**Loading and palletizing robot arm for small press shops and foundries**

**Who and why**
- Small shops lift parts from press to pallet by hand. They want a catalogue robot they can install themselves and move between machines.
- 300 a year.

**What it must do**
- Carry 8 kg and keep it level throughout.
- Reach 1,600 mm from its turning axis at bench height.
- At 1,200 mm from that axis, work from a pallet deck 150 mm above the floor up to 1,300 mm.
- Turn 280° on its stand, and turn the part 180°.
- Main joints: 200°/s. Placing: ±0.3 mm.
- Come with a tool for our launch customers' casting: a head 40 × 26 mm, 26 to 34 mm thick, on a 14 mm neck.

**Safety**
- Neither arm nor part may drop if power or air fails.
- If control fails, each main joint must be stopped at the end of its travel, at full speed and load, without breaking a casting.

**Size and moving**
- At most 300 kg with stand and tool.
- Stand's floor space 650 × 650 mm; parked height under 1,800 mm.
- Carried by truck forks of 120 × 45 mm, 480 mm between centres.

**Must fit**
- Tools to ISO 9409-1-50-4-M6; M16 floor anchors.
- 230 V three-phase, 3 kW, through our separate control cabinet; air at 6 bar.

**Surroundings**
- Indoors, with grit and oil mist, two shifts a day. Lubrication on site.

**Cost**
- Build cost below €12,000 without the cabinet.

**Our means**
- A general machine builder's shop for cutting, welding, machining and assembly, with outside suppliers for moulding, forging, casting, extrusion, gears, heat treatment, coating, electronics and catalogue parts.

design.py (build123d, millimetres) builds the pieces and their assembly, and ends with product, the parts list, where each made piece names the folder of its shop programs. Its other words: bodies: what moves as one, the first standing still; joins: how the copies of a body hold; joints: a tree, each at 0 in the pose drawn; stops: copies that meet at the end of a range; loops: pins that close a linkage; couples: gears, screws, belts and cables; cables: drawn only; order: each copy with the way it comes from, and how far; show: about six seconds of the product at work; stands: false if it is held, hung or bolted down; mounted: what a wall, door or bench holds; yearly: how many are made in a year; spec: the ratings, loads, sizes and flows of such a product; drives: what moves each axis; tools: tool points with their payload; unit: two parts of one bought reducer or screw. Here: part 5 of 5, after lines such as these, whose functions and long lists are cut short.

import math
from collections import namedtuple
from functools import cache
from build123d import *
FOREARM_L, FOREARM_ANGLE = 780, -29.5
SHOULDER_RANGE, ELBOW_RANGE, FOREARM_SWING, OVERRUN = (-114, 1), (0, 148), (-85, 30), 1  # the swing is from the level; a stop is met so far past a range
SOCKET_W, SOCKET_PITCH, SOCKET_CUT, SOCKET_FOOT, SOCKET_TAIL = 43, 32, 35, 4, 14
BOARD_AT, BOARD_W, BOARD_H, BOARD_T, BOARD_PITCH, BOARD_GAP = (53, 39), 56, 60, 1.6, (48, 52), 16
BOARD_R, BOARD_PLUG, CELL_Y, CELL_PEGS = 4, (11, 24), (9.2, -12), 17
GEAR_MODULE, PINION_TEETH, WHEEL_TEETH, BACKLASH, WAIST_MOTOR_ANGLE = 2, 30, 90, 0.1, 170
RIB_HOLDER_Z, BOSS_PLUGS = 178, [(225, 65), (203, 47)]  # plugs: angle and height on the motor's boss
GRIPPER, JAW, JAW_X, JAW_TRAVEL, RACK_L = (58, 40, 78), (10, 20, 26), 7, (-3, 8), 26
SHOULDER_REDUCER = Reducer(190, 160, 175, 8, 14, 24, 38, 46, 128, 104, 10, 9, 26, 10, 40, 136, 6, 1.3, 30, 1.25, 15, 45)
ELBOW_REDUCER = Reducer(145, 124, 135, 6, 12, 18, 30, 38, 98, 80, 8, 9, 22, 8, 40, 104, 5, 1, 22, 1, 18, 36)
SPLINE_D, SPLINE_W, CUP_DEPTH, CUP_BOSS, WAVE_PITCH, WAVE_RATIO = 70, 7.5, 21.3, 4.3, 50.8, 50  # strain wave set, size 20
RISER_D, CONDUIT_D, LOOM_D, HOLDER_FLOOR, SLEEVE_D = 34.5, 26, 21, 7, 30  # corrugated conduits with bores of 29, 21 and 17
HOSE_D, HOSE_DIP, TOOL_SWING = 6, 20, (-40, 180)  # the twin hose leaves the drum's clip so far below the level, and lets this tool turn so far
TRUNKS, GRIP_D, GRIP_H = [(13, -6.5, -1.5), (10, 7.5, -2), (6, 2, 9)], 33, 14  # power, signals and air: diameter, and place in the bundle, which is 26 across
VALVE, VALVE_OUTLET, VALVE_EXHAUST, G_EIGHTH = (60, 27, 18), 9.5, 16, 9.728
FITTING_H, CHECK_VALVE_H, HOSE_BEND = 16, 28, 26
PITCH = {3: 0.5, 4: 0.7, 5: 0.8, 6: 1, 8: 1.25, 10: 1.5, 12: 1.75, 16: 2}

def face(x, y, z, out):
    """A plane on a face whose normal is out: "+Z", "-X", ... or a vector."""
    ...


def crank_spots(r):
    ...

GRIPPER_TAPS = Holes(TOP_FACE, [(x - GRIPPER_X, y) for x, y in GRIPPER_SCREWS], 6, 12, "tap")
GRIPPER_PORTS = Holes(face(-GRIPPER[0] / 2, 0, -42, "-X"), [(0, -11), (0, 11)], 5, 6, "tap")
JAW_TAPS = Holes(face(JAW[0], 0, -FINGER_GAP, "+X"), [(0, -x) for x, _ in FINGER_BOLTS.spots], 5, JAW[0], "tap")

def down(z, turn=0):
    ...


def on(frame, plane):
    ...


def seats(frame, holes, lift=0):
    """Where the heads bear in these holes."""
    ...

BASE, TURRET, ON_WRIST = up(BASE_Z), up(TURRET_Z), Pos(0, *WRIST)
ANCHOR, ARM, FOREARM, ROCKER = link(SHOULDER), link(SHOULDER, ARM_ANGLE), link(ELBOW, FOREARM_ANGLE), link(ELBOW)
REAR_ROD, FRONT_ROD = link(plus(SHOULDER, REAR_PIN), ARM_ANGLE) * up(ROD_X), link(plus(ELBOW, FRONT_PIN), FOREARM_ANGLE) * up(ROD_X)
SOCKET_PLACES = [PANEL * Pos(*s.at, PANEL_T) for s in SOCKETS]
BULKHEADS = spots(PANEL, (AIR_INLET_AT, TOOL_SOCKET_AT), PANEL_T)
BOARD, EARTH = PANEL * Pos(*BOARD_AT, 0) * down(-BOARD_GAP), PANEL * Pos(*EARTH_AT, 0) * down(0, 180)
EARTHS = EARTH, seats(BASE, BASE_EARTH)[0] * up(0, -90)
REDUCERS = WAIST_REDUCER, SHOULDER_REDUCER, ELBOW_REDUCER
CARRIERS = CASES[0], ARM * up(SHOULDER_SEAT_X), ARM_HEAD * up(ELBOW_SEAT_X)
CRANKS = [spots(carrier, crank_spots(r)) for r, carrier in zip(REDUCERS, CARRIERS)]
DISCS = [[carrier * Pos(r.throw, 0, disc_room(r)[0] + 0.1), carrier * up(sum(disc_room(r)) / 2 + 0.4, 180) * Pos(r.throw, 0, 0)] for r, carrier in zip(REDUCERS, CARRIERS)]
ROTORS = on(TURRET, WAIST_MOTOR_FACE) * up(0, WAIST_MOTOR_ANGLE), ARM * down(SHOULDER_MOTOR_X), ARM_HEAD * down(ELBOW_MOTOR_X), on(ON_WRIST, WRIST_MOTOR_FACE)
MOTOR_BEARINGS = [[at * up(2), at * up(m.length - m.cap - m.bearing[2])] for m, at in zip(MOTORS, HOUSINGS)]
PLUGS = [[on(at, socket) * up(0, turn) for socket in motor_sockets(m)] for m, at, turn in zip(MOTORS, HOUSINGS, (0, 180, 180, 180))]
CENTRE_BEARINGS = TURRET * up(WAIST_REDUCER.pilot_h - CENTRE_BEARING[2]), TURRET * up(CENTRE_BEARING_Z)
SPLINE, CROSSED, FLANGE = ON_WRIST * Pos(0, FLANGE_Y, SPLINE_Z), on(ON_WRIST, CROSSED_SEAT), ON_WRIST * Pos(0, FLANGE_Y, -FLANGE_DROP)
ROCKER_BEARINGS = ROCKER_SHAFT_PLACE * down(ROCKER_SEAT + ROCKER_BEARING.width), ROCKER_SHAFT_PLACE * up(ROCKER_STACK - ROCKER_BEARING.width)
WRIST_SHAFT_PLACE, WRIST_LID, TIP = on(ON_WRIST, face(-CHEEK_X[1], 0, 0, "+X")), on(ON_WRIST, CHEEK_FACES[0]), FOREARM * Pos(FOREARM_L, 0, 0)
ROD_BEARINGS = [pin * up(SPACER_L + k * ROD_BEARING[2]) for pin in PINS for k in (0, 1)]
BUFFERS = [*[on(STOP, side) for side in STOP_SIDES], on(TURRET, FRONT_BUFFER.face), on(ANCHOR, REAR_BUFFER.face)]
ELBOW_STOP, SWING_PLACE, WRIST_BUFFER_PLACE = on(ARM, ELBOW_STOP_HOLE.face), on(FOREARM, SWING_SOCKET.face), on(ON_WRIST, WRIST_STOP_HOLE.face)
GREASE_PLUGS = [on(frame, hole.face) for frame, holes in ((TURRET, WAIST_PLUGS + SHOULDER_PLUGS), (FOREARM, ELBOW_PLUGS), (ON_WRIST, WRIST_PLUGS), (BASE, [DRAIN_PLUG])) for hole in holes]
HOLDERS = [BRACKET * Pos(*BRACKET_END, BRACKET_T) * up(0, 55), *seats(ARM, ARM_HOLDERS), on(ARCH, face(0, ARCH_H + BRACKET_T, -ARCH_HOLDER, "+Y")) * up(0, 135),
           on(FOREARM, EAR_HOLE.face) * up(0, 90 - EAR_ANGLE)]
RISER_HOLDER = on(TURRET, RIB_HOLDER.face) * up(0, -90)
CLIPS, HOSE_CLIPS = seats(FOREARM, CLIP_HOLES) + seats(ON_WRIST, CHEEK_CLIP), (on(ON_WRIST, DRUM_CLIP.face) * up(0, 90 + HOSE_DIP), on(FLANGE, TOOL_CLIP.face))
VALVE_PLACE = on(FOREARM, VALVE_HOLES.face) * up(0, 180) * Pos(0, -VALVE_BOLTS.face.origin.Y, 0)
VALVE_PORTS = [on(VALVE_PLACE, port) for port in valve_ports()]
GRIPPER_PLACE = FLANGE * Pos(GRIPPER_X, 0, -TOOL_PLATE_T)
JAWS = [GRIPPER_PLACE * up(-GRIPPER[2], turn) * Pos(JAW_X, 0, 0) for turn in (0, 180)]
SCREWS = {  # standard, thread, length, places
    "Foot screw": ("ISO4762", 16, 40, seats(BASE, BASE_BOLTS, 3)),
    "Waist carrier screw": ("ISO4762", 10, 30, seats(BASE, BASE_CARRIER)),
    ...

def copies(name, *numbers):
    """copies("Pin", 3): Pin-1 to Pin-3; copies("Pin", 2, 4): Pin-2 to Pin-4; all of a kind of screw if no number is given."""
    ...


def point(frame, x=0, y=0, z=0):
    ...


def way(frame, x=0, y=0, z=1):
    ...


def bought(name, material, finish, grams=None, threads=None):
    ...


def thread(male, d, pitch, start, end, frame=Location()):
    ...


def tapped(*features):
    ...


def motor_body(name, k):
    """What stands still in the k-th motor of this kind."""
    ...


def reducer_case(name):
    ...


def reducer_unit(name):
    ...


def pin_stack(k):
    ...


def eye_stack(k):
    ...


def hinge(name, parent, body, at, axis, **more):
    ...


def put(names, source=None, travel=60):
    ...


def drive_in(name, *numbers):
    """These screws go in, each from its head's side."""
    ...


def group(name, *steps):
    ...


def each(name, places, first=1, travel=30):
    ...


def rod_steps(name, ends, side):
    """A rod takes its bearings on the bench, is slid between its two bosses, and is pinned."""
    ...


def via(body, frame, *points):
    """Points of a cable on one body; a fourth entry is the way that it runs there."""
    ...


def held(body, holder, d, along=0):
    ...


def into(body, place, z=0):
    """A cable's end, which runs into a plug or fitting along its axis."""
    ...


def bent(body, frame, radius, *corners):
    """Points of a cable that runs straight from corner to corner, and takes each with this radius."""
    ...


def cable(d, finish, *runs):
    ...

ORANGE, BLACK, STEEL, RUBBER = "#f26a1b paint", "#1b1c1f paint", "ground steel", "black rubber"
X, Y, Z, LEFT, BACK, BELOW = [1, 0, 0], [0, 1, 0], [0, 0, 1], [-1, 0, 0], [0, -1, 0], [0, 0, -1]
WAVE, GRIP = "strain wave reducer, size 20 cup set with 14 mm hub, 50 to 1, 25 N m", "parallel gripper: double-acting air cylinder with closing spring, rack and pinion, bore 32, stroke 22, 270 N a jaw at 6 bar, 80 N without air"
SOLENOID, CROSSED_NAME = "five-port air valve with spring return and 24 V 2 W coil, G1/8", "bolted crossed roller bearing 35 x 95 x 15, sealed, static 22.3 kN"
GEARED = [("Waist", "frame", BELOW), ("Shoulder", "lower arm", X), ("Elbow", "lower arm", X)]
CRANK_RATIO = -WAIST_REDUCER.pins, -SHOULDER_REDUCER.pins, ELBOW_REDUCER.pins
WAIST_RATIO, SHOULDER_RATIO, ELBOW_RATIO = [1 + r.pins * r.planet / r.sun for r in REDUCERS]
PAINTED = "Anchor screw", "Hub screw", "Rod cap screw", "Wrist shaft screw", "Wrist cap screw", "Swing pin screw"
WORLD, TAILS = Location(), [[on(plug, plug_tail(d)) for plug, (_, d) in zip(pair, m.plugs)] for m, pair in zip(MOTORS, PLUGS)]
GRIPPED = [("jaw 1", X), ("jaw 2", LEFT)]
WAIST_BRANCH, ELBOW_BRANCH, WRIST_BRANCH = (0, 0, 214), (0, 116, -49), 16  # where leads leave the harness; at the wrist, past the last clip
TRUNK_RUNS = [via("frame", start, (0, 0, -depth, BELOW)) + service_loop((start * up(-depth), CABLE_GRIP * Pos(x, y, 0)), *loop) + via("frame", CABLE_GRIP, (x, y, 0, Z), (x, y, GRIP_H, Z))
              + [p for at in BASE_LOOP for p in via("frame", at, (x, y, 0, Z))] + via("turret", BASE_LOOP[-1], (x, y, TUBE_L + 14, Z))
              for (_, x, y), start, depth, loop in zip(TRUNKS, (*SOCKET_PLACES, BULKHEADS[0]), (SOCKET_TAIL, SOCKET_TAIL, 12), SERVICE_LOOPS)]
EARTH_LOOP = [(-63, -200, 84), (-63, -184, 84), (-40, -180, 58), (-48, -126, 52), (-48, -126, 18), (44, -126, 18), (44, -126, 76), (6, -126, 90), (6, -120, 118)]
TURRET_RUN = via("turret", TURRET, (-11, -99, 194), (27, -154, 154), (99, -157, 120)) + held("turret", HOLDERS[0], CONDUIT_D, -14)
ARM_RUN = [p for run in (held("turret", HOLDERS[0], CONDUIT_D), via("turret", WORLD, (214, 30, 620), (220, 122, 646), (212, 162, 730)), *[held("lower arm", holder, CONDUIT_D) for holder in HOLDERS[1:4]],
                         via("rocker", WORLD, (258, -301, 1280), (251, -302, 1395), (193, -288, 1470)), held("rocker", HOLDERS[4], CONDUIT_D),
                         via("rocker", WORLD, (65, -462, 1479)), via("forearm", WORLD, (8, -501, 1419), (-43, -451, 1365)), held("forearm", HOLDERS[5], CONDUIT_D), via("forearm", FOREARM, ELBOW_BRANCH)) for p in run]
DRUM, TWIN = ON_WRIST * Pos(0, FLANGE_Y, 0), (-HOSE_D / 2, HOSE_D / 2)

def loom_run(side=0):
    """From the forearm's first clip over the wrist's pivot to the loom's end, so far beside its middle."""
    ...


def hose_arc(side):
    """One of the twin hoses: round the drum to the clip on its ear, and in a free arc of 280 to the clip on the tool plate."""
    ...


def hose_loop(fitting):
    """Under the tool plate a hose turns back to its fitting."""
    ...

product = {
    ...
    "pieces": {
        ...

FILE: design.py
        "Valve coil": bought(SOLENOID, "PA6", "black plastic", 55),
        "Valve fitting": bought("hose coupling G1/8 for 6 mm tube, push-in", "brass", "nickel", threads=[thread(True, G_EIGHTH, 0.907, 0, -4.5)]),
        "Check valve": bought("push-in non-return fitting G1/8 for 6 mm tube, flow toward the thread, 10 bar", "brass", "nickel", threads=[thread(True, G_EIGHTH, 0.907, 0, -4.5)]),
        "Silencer": bought("sintered exhaust silencer G1/8", "bronze", "brass", threads=[thread(True, G_EIGHTH, 0.907, 0, -4.5)]),
        "Gripper fitting": bought("hose coupling M5 for 6 mm tube, push-in", "brass", "nickel", threads=[thread(True, 5, PITCH[5], 0, -4.5)]),
        "Gripper body": bought(GRIP, "aluminium", "aluminium", 520, tapped(GRIPPER_TAPS, GRIPPER_PORTS)),
        "Gripper jaw": bought(GRIP, "steel", "blackened steel", threads=tapped(JAW_TAPS)),
        "Foot dowel": {"bought": "ISO2338 10x30"},
        "Anchor dowel": {"bought": "ISO2338 12x24"},
        "Tool dowel": {"bought": "ISO2338 6x16"},
        "Clocking dowel": bought("hardened diamond locating pin 6 x 16, shank 6 m6 x 8, head 5.95 with two lands of 1", "tool steel", STEEL),
        "Foot washer": {"bought": "ISO7089 M16"},
        "Earth stud": {"bought": "STUD M4x12"},
        "Earth washer": bought("spring lock washer M4, DIN 127 B, 4.1 x 7.6 x 0.9", "spring steel", "zinc steel"),
        "Cable grip": bought("slit rubber grommet and cable clamp for a 33 mm bore and three cables", "rubber NBR", RUBBER),
        "Earth nut": {"bought": "ISO4032 M4"},
        "Holder nut": {"bought": "ISO7040 M6"},
        "Standoff": {"bought": "STANDOFF M3x20"},
        **{name: {"bought": f"{standard} M{d}x{length}", **({"finish": ORANGE} if name in PAINTED else {})} for name, (standard, d, length, _) in SCREWS.items()},
    },
    "bodies": {
        "frame": ["Floor plate-1"],
        "turret": ["Turret-1", "Tube seal-1", "Centre bearing outer ring-1", *reducer_case("Waist"), "Waist O-ring-1", *copies("Waist case screw"), "Seal ring-1", "Seal ring O-ring-1",
                   *copies("Shaft seal", 2), *motor_body("Large", 1), *motor_body("Large", 2), *copies("Motor screw", 8), *copies("Motor plug", 2), *copies("Encoder plug", 2), "Stop pin-1", "Stop pin screw-1",
                   *copies("Fork plate", 2), *copies("Fork pocket", 4), *copies("Fork screw"), "Turret bracket-1", *copies("Bracket screw", 2), "Conduit holder-1", "Holder bolt-1", "Holder nut-1",
                   "Rod anchor-1", *copies("Anchor dowel", 2), *copies("Anchor screw"), *pin_stack(1), *reducer_case("Shoulder"), "Shoulder O-ring-1", *copies("Shoulder case screw"),
                   *copies("Arm buffer", 2), *copies("Grease plug", 4), *copies("Fork tie", 2), *copies("Clocking dowel", 4, 5), "Riser holder-1", "Holder screw-8"],
        "lower arm": ["Lower arm-1", "Shoulder reducer carrier-1", "Hub O-ring-1", *copies("Hub screw"), "Elbow reducer carrier-1", "Head O-ring-1", *copies("Head screw"), "Rocker shaft-1",
                      *copies("Rocker shaft screw"), *copies("Rocker bearing cone", 2), "Rocker spacer-1", "Rocker nut-1", "Elbow stop-1", *copies("Conduit holder", 2, 4), *copies("Holder screw", 3),
                      *copies("Hub washer", SHOULDER_REDUCER.out_count), *copies("Head washer", ELBOW_REDUCER.out_count), "Elbow pin-1", *copies("Clocking dowel", 2, 3)],
        "forearm": ["Forearm-1", *reducer_case("Elbow"), "Elbow O-ring-1", *copies("Elbow case screw"), "Shaft seal-3", *motor_body("Elbow", 1), *copies("Motor screw", 9, 12), "Motor plug-3", "Encoder plug-3",
                    "Valve body-1", "Valve coil-1", *copies("Valve fitting", 2), "Check valve-1", *copies("Silencer", 2), *copies("Valve screw"), "Clocking dowel-6", *copies("Wrist bearing cup", 2),
                    *copies("Wrist seal", 2), *copies("Grease plug", 5, 6), "Conduit holder-6", *copies("Loom clip", 2), *copies("Holder screw", 4, 6), "Swing pin-1", "Swing sleeve-1", "Swing pin screw-1"],
        "rocker": ["Rocker-1", "Shaft seal-4", *copies("Rocker bearing cup", 2), "Rocker sleeve-1", "Rocker cap-1", "Rocker O-ring-1", *copies("Rocker cap screw"), *pin_stack(2), *pin_stack(3), "Arch bracket-1",
                   *copies("Bracket screw", 3, 4), "Conduit holder-5", "Holder bolt-2", "Holder nut-2"],
        "rear rod": ["Rear rod-1", *eye_stack(1), *eye_stack(2)],
        "front rod": ["Front rod-1", *eye_stack(3), *eye_stack(4)],
        "wrist": ["Wrist-1", *copies("Wrist bearing cone", 2), "Wrist spacer-1", "Wrist shaft-1", *copies("Wrist shaft screw"), "Wrist bush-1", "Wrist nut-1", "Wrist cap-1", *copies("Wrist cap screw"), *pin_stack(4),
                  *motor_body("Wrist", 1), *copies("Wrist motor screw"), "Wrist motor plug-1", "Wrist encoder plug-1", "Motor ring-1", "Motor ring O-ring-1", "Wave generator seal-1", "Circular spline-1", *copies("Spline screw"),
                  "Flange bearing outer ring-1", *copies("Bearing screw"), "Flange seal-1", *copies("Grease plug", 7, 8), "Wrist stop-1", "Loom clip-3", "Holder screw-7", "Hose clip-1", "Hose clip screw-1"],
        "flange": ["Tool flange-1", "Flange bearing inner ring-1", *copies("Flange screw"), "Flexspline-1", "Clamp ring-1", *copies("Cup screw"), "Centring ring-1", "Tool dowel-1", "Tool plate-1",
                   "Flange O-ring-1", "Friction shim-1", *copies("Tool screw"), "Gripper body-1", *copies("Gripper screw"), *copies("Gripper fitting", 2), "Hose clip-2", "Hose clip screw-2"],
        **{f"jaw {k}": [f"Gripper jaw-{k}", f"Finger-{k}", f"Finger pad-{k}", *copies("Finger screw", 2 * k - 1, 2 * k)] for k in (1, 2)},
        "centre gear": ["Waist reducer centre gear-1", "Waist wheel-1", *copies("Wheel screw"), "Centre bearing inner ring-1"],
        "waist rotor": ["Large motor rotor-1", "Motor key-1", "Waist pinion-1", "End washer-1", "Washer O-ring-1", "Screw seal-1", "Pinion screw-1"],
        "shoulder rotor": ["Large motor rotor-2", "Motor key-2", "Shoulder reducer input gear-1", "Screw seal-2", "Shoulder gear screw-1"],
        "elbow rotor": ["Elbow motor rotor-1", "Motor key-3", "Elbow reducer input gear-1", "Screw seal-3", "Elbow gear screw-1"],
        "flange rotor": ["Wrist motor rotor-1", "Wrist motor key-1", "Wave generator-1", "Wave screw seal-1", "Wave generator screw-1"],
        **{f"{name.lower()} {part} {k}": [f"{name} reducer {part}-{k}"] for name, *_ in GEARED for part, count in (("crank", 3), ("disc", 2)) for k in range(1, count + 1)},
    },
    "joins": [
        ["Column-1", "Floor plate-1", "weld"], ["Top plate-1", "Column-1", "weld"], *[[f"Fork pocket-{k}", f"Fork plate-{(k + 1) // 2}", "weld"] for k in range(1, 5)],
        *[[f"Fork tie-{(k + 1) // 2}", f"Fork pocket-{k}", "weld"] for k in range(1, 5)],
        *[[pin, host, "press"] for pins, host in ((copies("Foot dowel", 2), "Top plate-1"), (["Cable grip-1", "Clocking dowel-1"], "Base-1"), (["Tool dowel-1"], "Tool plate-1"),
                                                  (["Earth stud-1", *copies("Standoff", 4)], "Connector panel-1"), (["Shaft seal-1"], "Seal ring-1"), (copies("Tube bush", 2), "Cable tube-1"),
                                                  ([*copies("Anchor dowel", 2), *copies("Clocking dowel", 4, 5), "Tube seal-1", "Shaft seal-2"], "Turret-1"),
                                                  (["Elbow pin-1", *copies("Clocking dowel", 2, 3)], "Lower arm-1"),
                                                  (["Shaft seal-3", "Clocking dowel-6", *copies("Wrist seal", 2), *copies("Wrist bearing cup", 2)], "Forearm-1"), (["Shaft seal-4"], "Rocker-1"),
                                                  (["Flange seal-1"], "Wrist-1"), (["Wave generator seal-1"], "Motor ring-1"),
                                                  (["Centre bearing inner ring-1"], "Waist reducer centre gear-1")) for pin in pins],
        *[[f"Finger pad-{k}", f"Finger-{k}", "glue"] for k in (1, 2)],
    ],
    # The controller ties the ranges of shoulder and elbow together, so that the forearm stays within its swing; just past that it meets the swing pin or the wrist's stop.
    # So the shoulder has its whole range only once the elbow has moved, and the elbow opens fully only with the arm forward and shuts fully only with the arm back.
    "joints": [
        hinge("waist", "frame", "turret", TURRET, Z, range=[-160, 160]),
        hinge("shoulder", "turret", "lower arm", CARRIERS[1], X, range=list(SHOULDER_RANGE), after={"elbow": FOREARM_SWING[0] - FOREARM_ANGLE - SHOULDER_RANGE[0]}),
        hinge("elbow", "lower arm", "forearm", CARRIERS[2], X, range=list(ELBOW_RANGE), after={"shoulder": -89}),
        # The bare flange turns fully. With this gripper's hoses on, the controller keeps it within TOOL_SWING, where they stay 18 clear of the wrist and bend no tighter than R 27
        hinge("flange", "wrist", "flange", CROSSED, Z, range=[-360, 360]),
        hinge("rocker", "lower arm", "rocker", ROCKER_BEARINGS[0], X),  # this and the next three swing only as far as the parallelograms take them
        hinge("wrist", "forearm", "wrist", TIP, X),
        hinge("rear rod", "turret", "rear rod", ROD_BEARINGS[1], X),
        hinge("front rod", "rocker", "front rod", ROD_BEARINGS[5], X),
        *[{"name": jaw, "type": "slide", "on": "flange", "moves": jaw, "at": point(place), "axis": axis, "range": list(JAW_TRAVEL)} for (jaw, axis), place in zip(GRIPPED, JAWS)],
        hinge("centre gear", "turret", "centre gear", CENTRE_BEARINGS[1], Z),
        *[hinge(f"{name} rotor", host, f"{name} rotor", at[0], axis) for (name, host, axis), at in
          zip((("waist", "turret", Z), ("shoulder", "turret", X), ("elbow", "forearm", X), ("flange", "wrist", Z)), MOTOR_BEARINGS)],
        *[hinge(f"{name.lower()} crank {k}", carrier, f"{name.lower()} crank {k}", at, axis) for (name, carrier, axis), cranks in zip(GEARED, CRANKS) for k, at in enumerate(cranks, 1)],
        *[hinge(f"{name.lower()} disc {k}", f"{name.lower()} crank 1", f"{name.lower()} disc {k}", at * Pos(s * crank_spots(r)[0][0], 0, 2), axis)
          for (name, _, axis), r, discs in zip(GEARED, REDUCERS, DISCS) for k, s, at in zip((1, 2), (1, -1), discs)],
    ],
    "loops": [{"between": ["rear rod", "rocker"], "at": point(ROD_BEARINGS[3]), "axis": X}, {"between": ["front rod", "wrist"], "at": point(ROD_BEARINGS[7]), "axis": X}],
    "couples": [
        {"follows": "centre gear", "drive": "waist", "ratio": -WAIST_RATIO, "between": ["Waist reducer centre gear-1", "Waist reducer crank-1"], "unit": True},
        {"follows": "waist rotor", "drive": "centre gear", "ratio": -WHEEL_TEETH / PINION_TEETH, "between": ["Waist pinion-1", "Waist wheel-1"]},
        {"follows": "shoulder rotor", "drive": "shoulder", "ratio": SHOULDER_RATIO, "between": ["Shoulder reducer input gear-1", "Shoulder reducer crank-1"], "unit": True},
        {"follows": "elbow rotor", "drive": "elbow", "ratio": -ELBOW_RATIO, "between": ["Elbow reducer input gear-1", "Elbow reducer crank-1"], "unit": True},
        {"follows": "flange rotor", "drive": "flange", "ratio": -WAVE_RATIO, "between": ["Wave generator-1", "Flexspline-1"], "unit": True},
        *[{"follows": f"{name.lower()} {part} {k}", "drive": name.lower(), "ratio": sign * ratio, "between": [f"{name} reducer {part}-{k}", f"{name} reducer {mate}-1"], "unit": True}
          for (name, *_), ratio, sun in zip(GEARED, CRANK_RATIO, ("centre gear", "input gear", "input gear")) for part, count, sign, mate in (("crank", 3, 1, sun), ("disc", 2, -1, "case")) for k in range(1, count + 1)],
        {"follows": "jaw 2", "drive": "jaw 1", "ratio": 1, "between": ["Gripper jaw-2", "Gripper jaw-1"], "unit": True},
    ],
    "stops": [{"joint": jaw, "at": end, "between": [f"Gripper jaw-{k}", "Gripper body-1"]} for k, (jaw, _) in enumerate(GRIPPED, 1) for end in JAW_TRAVEL],
    "drives": [
        {"joint": "waist", "by": ["Large motor stator-1", "Large motor rotor-1"], "rated": 400, "peak": 1200, "speed": 220, "brake": True},
        {"joint": "shoulder", "by": ["Large motor stator-2", "Large motor rotor-2"], "rated": 580, "peak": 1500, "speed": 222, "brake": True},
        {"joint": "elbow", "by": ["Elbow motor stator-1", "Elbow motor rotor-1"], "rated": 245, "peak": 610, "speed": 273, "brake": True},
        {"joint": "flange", "by": ["Wrist motor stator-1", "Wrist motor rotor-1"], "rated": 25, "peak": 56, "speed": 412, "brake": True},
        {"joint": "jaw 1", "by": ["Gripper body-1", "Gripper jaw-1"], "rated": 270, "peak": 270, "speed": 100},  # closing: 190 N by air and 80 N by spring; the nests carry the load by their shape
    ],
    "tools": [{"on": "Tool flange-1", "at": point(FLANGE), "payload_kg": 8}],
    # Supply, all from the controller's cabinet, whose two-channel stop button and fence switch cut the drives and let the brakes fall:
    #   motor rails: four fused servo drives with overload trips, 230 V three-phase; rated and limit 8 and 21 A for axes 1 and 2 (1.5 mm2, two poles a phase),
    #     5.5 and 13 A for axis 3 (1 mm2), 2.8 and 3.6 A for axis 4 (0.5 mm2); 18 poles of the power socket
    #   brake rail: 24 V, 2.5 A, one relay output a brake (10 N m on axes 1 to 3, 1.3 on axis 4); 8 poles of the power socket, two cores in each motor's power lead
    #   encoder rail: 5 V, 0.6 A, and one serial pair and screen an axis to its drive; 20 poles of the signal socket, each motor's encoder lead
    #   back-up rail: 3.6 V, 0.4 mA from two lithium cells side by side, through the battery board's diodes and fuse and the signal trunk to the encoders, which warn when the cells run low
    #   valve rail: 24 V, 0.1 A, one output; 2 poles of the signal socket, valve lead. The valve's spring position shuts the jaws
    #   tool's socket: four spare cores, which join the signal trunk and end, capped, in the loom at the wrist
    #   earth: one lead from the power socket to the panel's stud and one to the base's own screw, both on bare seats; the pedestal is bonded by the base's bare foot, and each link by a core to its motor
    #   air: 6 bar from the inlet through the check valve to the valve, two hoses to the gripper, and out through the silencers. If the supply fails, the check valve keeps the grip
    #     and the pressure switch of the cabinet's air unit stops the robot; if a hose bursts, the gripper's spring keeps the nests shut
    # The trunks are bundles of loose cores that lie in a loop in the base, and twist over the 0.9 m from the cable grip to the holder on the turret's rib. They are made up and tested
    # with crimped contacts, which pass the cable tube and then click into the sockets' inserts. Between panel and grip each trunk and the base's earth lead has a service loop,
    # so that the panel comes out 150 for wiring and for changing the cells. The whole bundle fills 36% of the riser; past the branch to motors 1 and 2 only the cores of axes 3 and 4,
    # the valve's and the air hose go on. Inside sleeve, conduit and loom the cores are drawn only where they leave them
    "cables": [
        *[cable(d, RUBBER, run) for (d, *_), run in zip(TRUNKS[:2], TRUNK_RUNS)],
        cable(HOSE_D, "blue plastic", TRUNK_RUNS[2], via("turret", TURRET, (0, -4, RIB_HOLDER_Z, Z), (-4, -30, 208)), TURRET_RUN, ARM_RUN,
              via("forearm", FOREARM, (90, 104, -34), (140, 86, -24), (190, 40, -52), (250, -20, -52), (306, -38, -52)), into("forearm", VALVE_PORTS[2], CHECK_VALVE_H)),
        cable(3, "green plastic", via("frame", SOCKET_PLACES[0], (0, -26, -SOCKET_TAIL, BELOW)), bent("frame", BASE, 10, *EARTH_LOOP), via("frame", EARTHS[1], (16, 0, 2.4, LEFT))),
        cable(3, "green plastic", via("frame", SOCKET_PLACES[0], (0, -34, -SOCKET_TAIL, BELOW), (22, -60, -34)), via("frame", EARTH, (16, 0, 2.4, LEFT))),
        cable(4, RUBBER, via("frame", BULKHEADS[1], (0, 0, -12, BELOW), (-28, 10, -44)), into("frame", SOCKET_PLACES[1] * Pos(0, -22, 0) * down(-SOCKET_TAIL))),
        cable(3, "red plastic", via("frame", BOARD, (*BOARD_PLUG, BOARD_T, Z), (-28, BOARD_PLUG[1], 28)), into("frame", SOCKET_PLACES[1] * Pos(0, 22, 0) * down(-SOCKET_TAIL))),
        cable(RISER_D, "#5d6068 plastic", via("turret", TURRET, (0, 0, 78, Z)), held("turret", RISER_HOLDER, RISER_D), held("turret", RISER_HOLDER, RISER_D, 48)),
        cable(SLEEVE_D, "#a9b9d2 plastic", via("turret", TURRET, WAIST_BRANCH), TURRET_RUN),
        cable(CONDUIT_D, "black plastic", TURRET_RUN[-1:], ARM_RUN),
        *[cable(d, RUBBER, via("turret", TURRET, WAIST_BRANCH, (-44, 54, 206 + z), (-100, y, 206 + z), (-186, y + 12, 246 + 2 * z)), into("turret", tail)) for d, y, z, tail in zip((11, 7), (94, 96), (0, 18), TAILS[0])],
        *[cable(d, RUBBER, via("turret", TURRET, WAIST_BRANCH, (-44, 56, 184 - z), (-100, 94, 156 - z), (-188 - 2 * z, 86, 120 - z)), into("turret", tail)) for d, z, tail in zip((11, 7), (0, 14), TAILS[1])],
        *[cable(d, RUBBER, via("forearm", FOREARM, ELBOW_BRANCH, (56 + z, 124, -88), (82 + z, 122, -146 - 2 * z)), into("forearm", tail)) for d, z, tail in zip((11, 7), (0, 16), TAILS[2])],
        cable(LOOM_D, "black plastic", via("forearm", FOREARM, ELBOW_BRANCH, (90, 104, -34), (190, 74, -4), (320, 66, 14)), loom_run()),
        *[cable(d, RUBBER, loom_run()[-1:], into("wrist", tail)) for d, tail in zip((7, 5), TAILS[3])],
        cable(4, RUBBER, via("forearm", FOREARM, (140, 88, -20), (200, 70, -48)), into("forearm", on(VALVE_PLACE, face(VALVE[0] / 2 + 46, VALVE[1] / 2 + 14, VALVE[2] / 2, "+X")))),
        *[cable(HOSE_D, finish, via("forearm", port, (0, 0, FITTING_H, Z)), via("forearm", FOREARM, (350 - 3 * side, 94 + side, -34), (402, 80 + side, 8)), loom_run(side),
                hose_arc(side), hose_loop(fitting), into("flange", fitting, FITTING_H))
          for finish, side, port, fitting in zip(("blue plastic", "#e0508a plastic"), TWIN, VALVE_PORTS, seats(GRIPPER_PLACE, GRIPPER_PORTS))],
    ],
    "order": [
        put("Floor plate-1"), put("Column-1", Z), put("Top plate-1", Z), put(copies("Foot dowel", 2), Z), drive_in("Column screw"),
        # The centre gear comes loose with its reducer. It takes its wheel and upper bearing on the press, standing on its lower end, and then slides into mesh
        group("centre gear", put("Waist reducer centre gear-1"), put("Waist wheel-1", Z), drive_in("Wheel screw"), put(["Centre bearing inner ring-1", "Centre bearing outer ring-1"], Z)),
        group("waist gearing", put([*reducer_unit("Waist"), "Waist reducer centre bearing-1"]), put("Waist O-ring-1", Z, 80), put("@centre gear", Z, 30), put("Drain O-ring-1", BELOW, 10)),
        group("cable tube", put("Cable tube-1"), put("Tube O-ring-1", Z, 140), put("Tube bush-1", BELOW, 20)),
        group("base", put("Base-1"), put("Clocking dowel-1", Z, 30), put("Stop block-1", Z), drive_in("Stop block screw"), *each("Waist buffer", BUFFERS[:2], travel=15),
              put("Cable grip-1", BACK, 120), put("Earth terminal-2", BACK, 120), put("Earth washer-2", BACK, 120), drive_in("Earth screw")),
        group("waist", put("Turret-1"), put("Tube seal-1", BELOW, 90), put("Clocking dowel-4", BELOW, 20), put("@waist gearing", BELOW, 90), drive_in("Waist case screw"), put("@cable tube", BELOW, 150),
              drive_in("Tube screw"), put("Tube bush-2", Z, 20), put("Stop pin-1", BELOW, 100), put("Stop pin screw-1", Y, 40), put("@base", BELOW), drive_in("Waist carrier screw")),
        put("@waist", Z), put(copies("Foot washer", 4), Z, 20), drive_in("Foot screw"), put("Riser holder-1", LEFT, 10), drive_in("Holder screw", 8, 8),
        group("seal ring", put("Seal ring-1"), put("Shaft seal-1", BELOW, 20), put("Seal ring O-ring-1", BELOW, 20)),
        group("end washer", put("End washer-1"), put("Washer O-ring-1", Z, 10)),
        group("waist motor", put([*motor_body("Large", 1), "Large motor rotor-1"]), put("Motor key-1", way(ROTORS[0], 1, 0, 0), 20), put("@seal ring", BELOW), put("Waist pinion-1", BELOW, 70),
              put("@end washer", BELOW), put("Screw seal-1", BELOW), drive_in("Pinion screw")),
        put("@waist motor", Z, 110), drive_in("Motor screw", 4),
        put(copies("Anchor dowel", 2), X, 30), put("Rod anchor-1", X), drive_in("Anchor screw"),
        group("shoulder reducer", put(reducer_unit("Shoulder")), put("Shoulder O-ring-1", LEFT, 40), put("Hub O-ring-1", X, 10)),
        put("Clocking dowel-5", X), put("@shoulder reducer", X, 80), drive_in("Shoulder case screw"), put("Shaft seal-2", LEFT, 60),
        group("shoulder motor", put([*motor_body("Large", 2), "Large motor rotor-2"]), put("Motor key-2", way(ROTORS[1], 1, 0, 0), 20), put("Shoulder reducer input gear-1", X),
              put("Screw seal-2", X, 10), drive_in("Shoulder gear screw")),
        put("@shoulder motor", LEFT, 120), drive_in("Motor screw", 5, 8), *each("Arm buffer", BUFFERS[2:], travel=15),
        group("elbow stop", put("Elbow pin-1"), put("Elbow stop-1", X, 45)),
        group("lower arm", put("Lower arm-1"), put(copies("Clocking dowel", 2, 3), LEFT, 30), put("@elbow stop", LEFT, 30)),
        put("@lower arm", X), put(copies("Hub washer", SHOULDER_REDUCER.out_count), X), drive_in("Hub screw"),
        group("elbow reducer", put(reducer_unit("Elbow")), put("Elbow O-ring-1", LEFT, 40), put("Head O-ring-1", X, 10)),
        group("elbow motor", put([*motor_body("Elbow", 1), "Elbow motor rotor-1"]), put("Motor key-3", way(ROTORS[2], 1, 0, 0), 20), put("Elbow reducer input gear-1", X),
              put("Screw seal-3", X, 10), drive_in("Elbow gear screw")),
        group("forearm", put("Forearm-1"), put("Clocking dowel-6", X), put("@elbow reducer", X, 70), drive_in("Elbow case screw"), put("Shaft seal-3", LEFT), put("@elbow motor", LEFT, 110), drive_in("Motor screw", 9, 12),
              put(["Wrist bearing cup-1", "Wrist bearing cone-1"], LEFT, 40), put("Wrist spacer-1", X, 50),
              put(["Wrist bearing cup-2", "Wrist bearing cone-2"], X, 40), put("Wrist seal-1", LEFT, 20), put("Wrist seal-2", X, 20)),

        put("@forearm", LEFT, 40), put(copies("Head washer", ELBOW_REDUCER.out_count), X, 20), drive_in("Head screw"),
        put("Rocker shaft-1", X), drive_in("Rocker shaft screw"), group("rocker", put("Rocker-1"), put("Shaft seal-4", LEFT, 20)), put("@rocker", X, 90),
        put(["Rocker bearing cup-1", "Rocker bearing cone-1"], X, 70), put(["Rocker sleeve-1", "Rocker spacer-1"], X), put(["Rocker bearing cup-2", "Rocker bearing cone-2"], X), put("Rocker nut-1", X),
        group("rocker cap", put("Rocker cap-1"), put("Rocker O-ring-1", LEFT, 10)), put("@rocker cap", X, 20), drive_in("Rocker cap screw"),
        group("motor ring", put("Motor ring-1"), put("Wave generator seal-1", Z, 20), put("Motor ring O-ring-1", BELOW, 10)),
        group("wrist motor", put([*motor_body("Wrist", 1), "Wrist motor rotor-1"]), put("Wrist motor key-1", X, 20), put("@motor ring", BELOW, 40), put("Wave generator-1", BELOW, 40),
              put("Wave screw seal-1", BELOW, 10), drive_in("Wave generator screw")),
        group("flange", put("Tool flange-1"), put("Flange O-ring-1", Z, 30), put(["Flange bearing inner ring-1", "Flange bearing outer ring-1"], Z, 40), drive_in("Flange screw"),
              put("Friction shim-1", Z, 10), put("Flexspline-1", Z, 20), put("Clamp ring-1", Z, 40), drive_in("Cup screw")),
        group("wrist", put("Wrist-1"), put("Wrist stop-1", WRIST_BUFFER_PLACE, 15), put("Circular spline-1", BELOW, 70), drive_in("Spline screw"), put("@flange", BELOW, 70),
              drive_in("Bearing screw"), put("Flange seal-1", BELOW, 30), put("@wrist motor", Z, 90), drive_in("Wrist motor screw"), put("Hose clip-1", HOSE_CLIPS[0], 10), drive_in("Hose clip screw", 1)),
        put("@wrist", Y, 120), put("Wrist shaft-1", LEFT, 150), drive_in("Wrist shaft screw"), put("Wrist bush-1", X), put("Wrist nut-1", X, 20), put("Wrist cap-1", X, 20), drive_in("Wrist cap screw"),
        *rod_steps("Rear rod", (1, 2), way(REAR_ROD, 0, 1, 0)), *rod_steps("Front rod", (3, 4), way(FRONT_ROD, 0, 1, 0)),
        group("swing stop", put("Swing pin-1"), put("Swing sleeve-1", LEFT, 140)), put("@swing stop", X), drive_in("Swing pin screw"),
        *each("Grease plug", GREASE_PLUGS, travel=12), *each("Motor plug", [pair[0] for pair in PLUGS[:3]], travel=12), *each("Encoder plug", [pair[1] for pair in PLUGS[:3]], travel=12),
        put("Wrist motor plug-1", PLUGS[3][0], 12), put("Wrist encoder plug-1", PLUGS[3][1], 12),
        put("Turret bracket-1", Z, 10), drive_in("Bracket screw", 2), put("Arch bracket-1", Z, 30), drive_in("Bracket screw", 3, 4),
        *each("Conduit holder", HOLDERS, travel=10), *each("Loom clip", CLIPS, travel=10), *[drive_in("Holder screw", k, k) for k in range(1, 8)],
        *[drive_in("Holder bolt", k, k) for k in (1, 2)], put(copies("Holder nut", 2), BELOW, 10),
        group("valve", put(["Valve body-1", "Valve coil-1"]), *each("Valve fitting", VALVE_PORTS[:2]), put("Check valve-1", VALVE_PORTS[2], 30), *each("Silencer", VALVE_PORTS[3:])), put("@valve", LEFT), drive_in("Valve screw"),
        group("panel", put("Connector panel-1"), put(["Earth stud-1", *copies("Standoff", 4)], BACK, 30),
              *[put([f"{name} socket housing-1", f"{name} socket insert-1", *copies(f"{name} socket lever", 2)], BACK, 30) for name in ("Power", "Signal")], drive_in("Socket screw"),
              put(["Air inlet-1", "Tool socket-1"], BACK, 20), put(copies("Panel nut", 2), Y, 20), put("Earth terminal-1", Y, 20), put("Earth washer-1", Y, 20), put("Earth nut-1", Y, 20), put("Battery board-1", Y, 20), drive_in("Board screw")),
        put("Gasket-1", BACK), put("@panel", BACK), drive_in("Panel screw"),
        *[group(f"finger {k}", put(f"Finger-{k}"), put(f"Finger pad-{k}", side, 10)) for k, side in ((1, LEFT), (2, X))],
        group("tool", put("Tool plate-1"), put("Tool dowel-1", Z, 30), put("Centring ring-1", Z, 20), put(["Gripper body-1", *copies("Gripper jaw", 2)], BELOW), drive_in("Gripper screw"),
              put(copies("Gripper fitting", 2), LEFT, 10), put("@finger 1", X), drive_in("Finger screw", 2), put("@finger 2", LEFT), drive_in("Finger screw", 3, 4),
              put("Hose clip-2", Y, 10), drive_in("Hose clip screw", 2, 2)),
        put("@tool", BELOW, 30), drive_in("Tool screw"),
        *[step for k, side in ((1, X), (2, LEFT)) for step in (group(f"fork bracket {k}", put(f"Fork plate-{k}"), put(copies("Fork pocket", 2 * k - 1, 2 * k), side, 20), put(f"Fork tie-{k}", Z, 20)),
                                                              put(f"@fork bracket {k}", side), drive_in("Fork screw", 3 * k - 2, 3 * k))],
    ],
    "show": [
        {"move": {"waist": -80, "shoulder": -70, "elbow": 42, "flange": TOOL_SWING[1] - 35, "jaw 1": 8}, "seconds": 1.4},
        {"move": {"shoulder": -88, "elbow": 56}, "seconds": 0.6},
        {"move": {"jaw 1": -3}, "seconds": 0.3},
        {"move": {"shoulder": -58, "elbow": 72}, "seconds": 0.7},
        {"move": {"waist": 85, "flange": TOOL_SWING[0] + 5}, "seconds": 1.3},
        {"move": {"shoulder": -92, "elbow": 84}, "seconds": 0.7},
        {"move": {"jaw 1": 8}, "seconds": 0.3},
        {"move": {"waist": 0, "shoulder": 0, "elbow": 0, "flange": 0, "jaw 1": 0}, "seconds": 1.4},
    ],
    "stands": False,
    "mounted": ["Floor plate-1"],
    "spec": {"grams": 242000, "volts": 230, "watts": 3000, "mates": [["Tool flange-1", "PCD 50"]],
             "loads": [{"on": "Gripper body-1", "newtons": 200, "way": BELOW, "at": point(GRIPPER_PLACE, z=-GRIPPER[2])}],  # the payload at 2.5 g
             "flows": [{"of": "air", "bar": 6, "in": point(BULKHEADS[0], z=12), "out": point(VALVE_PORTS[2], z=-2), "bore": 2}]},
}
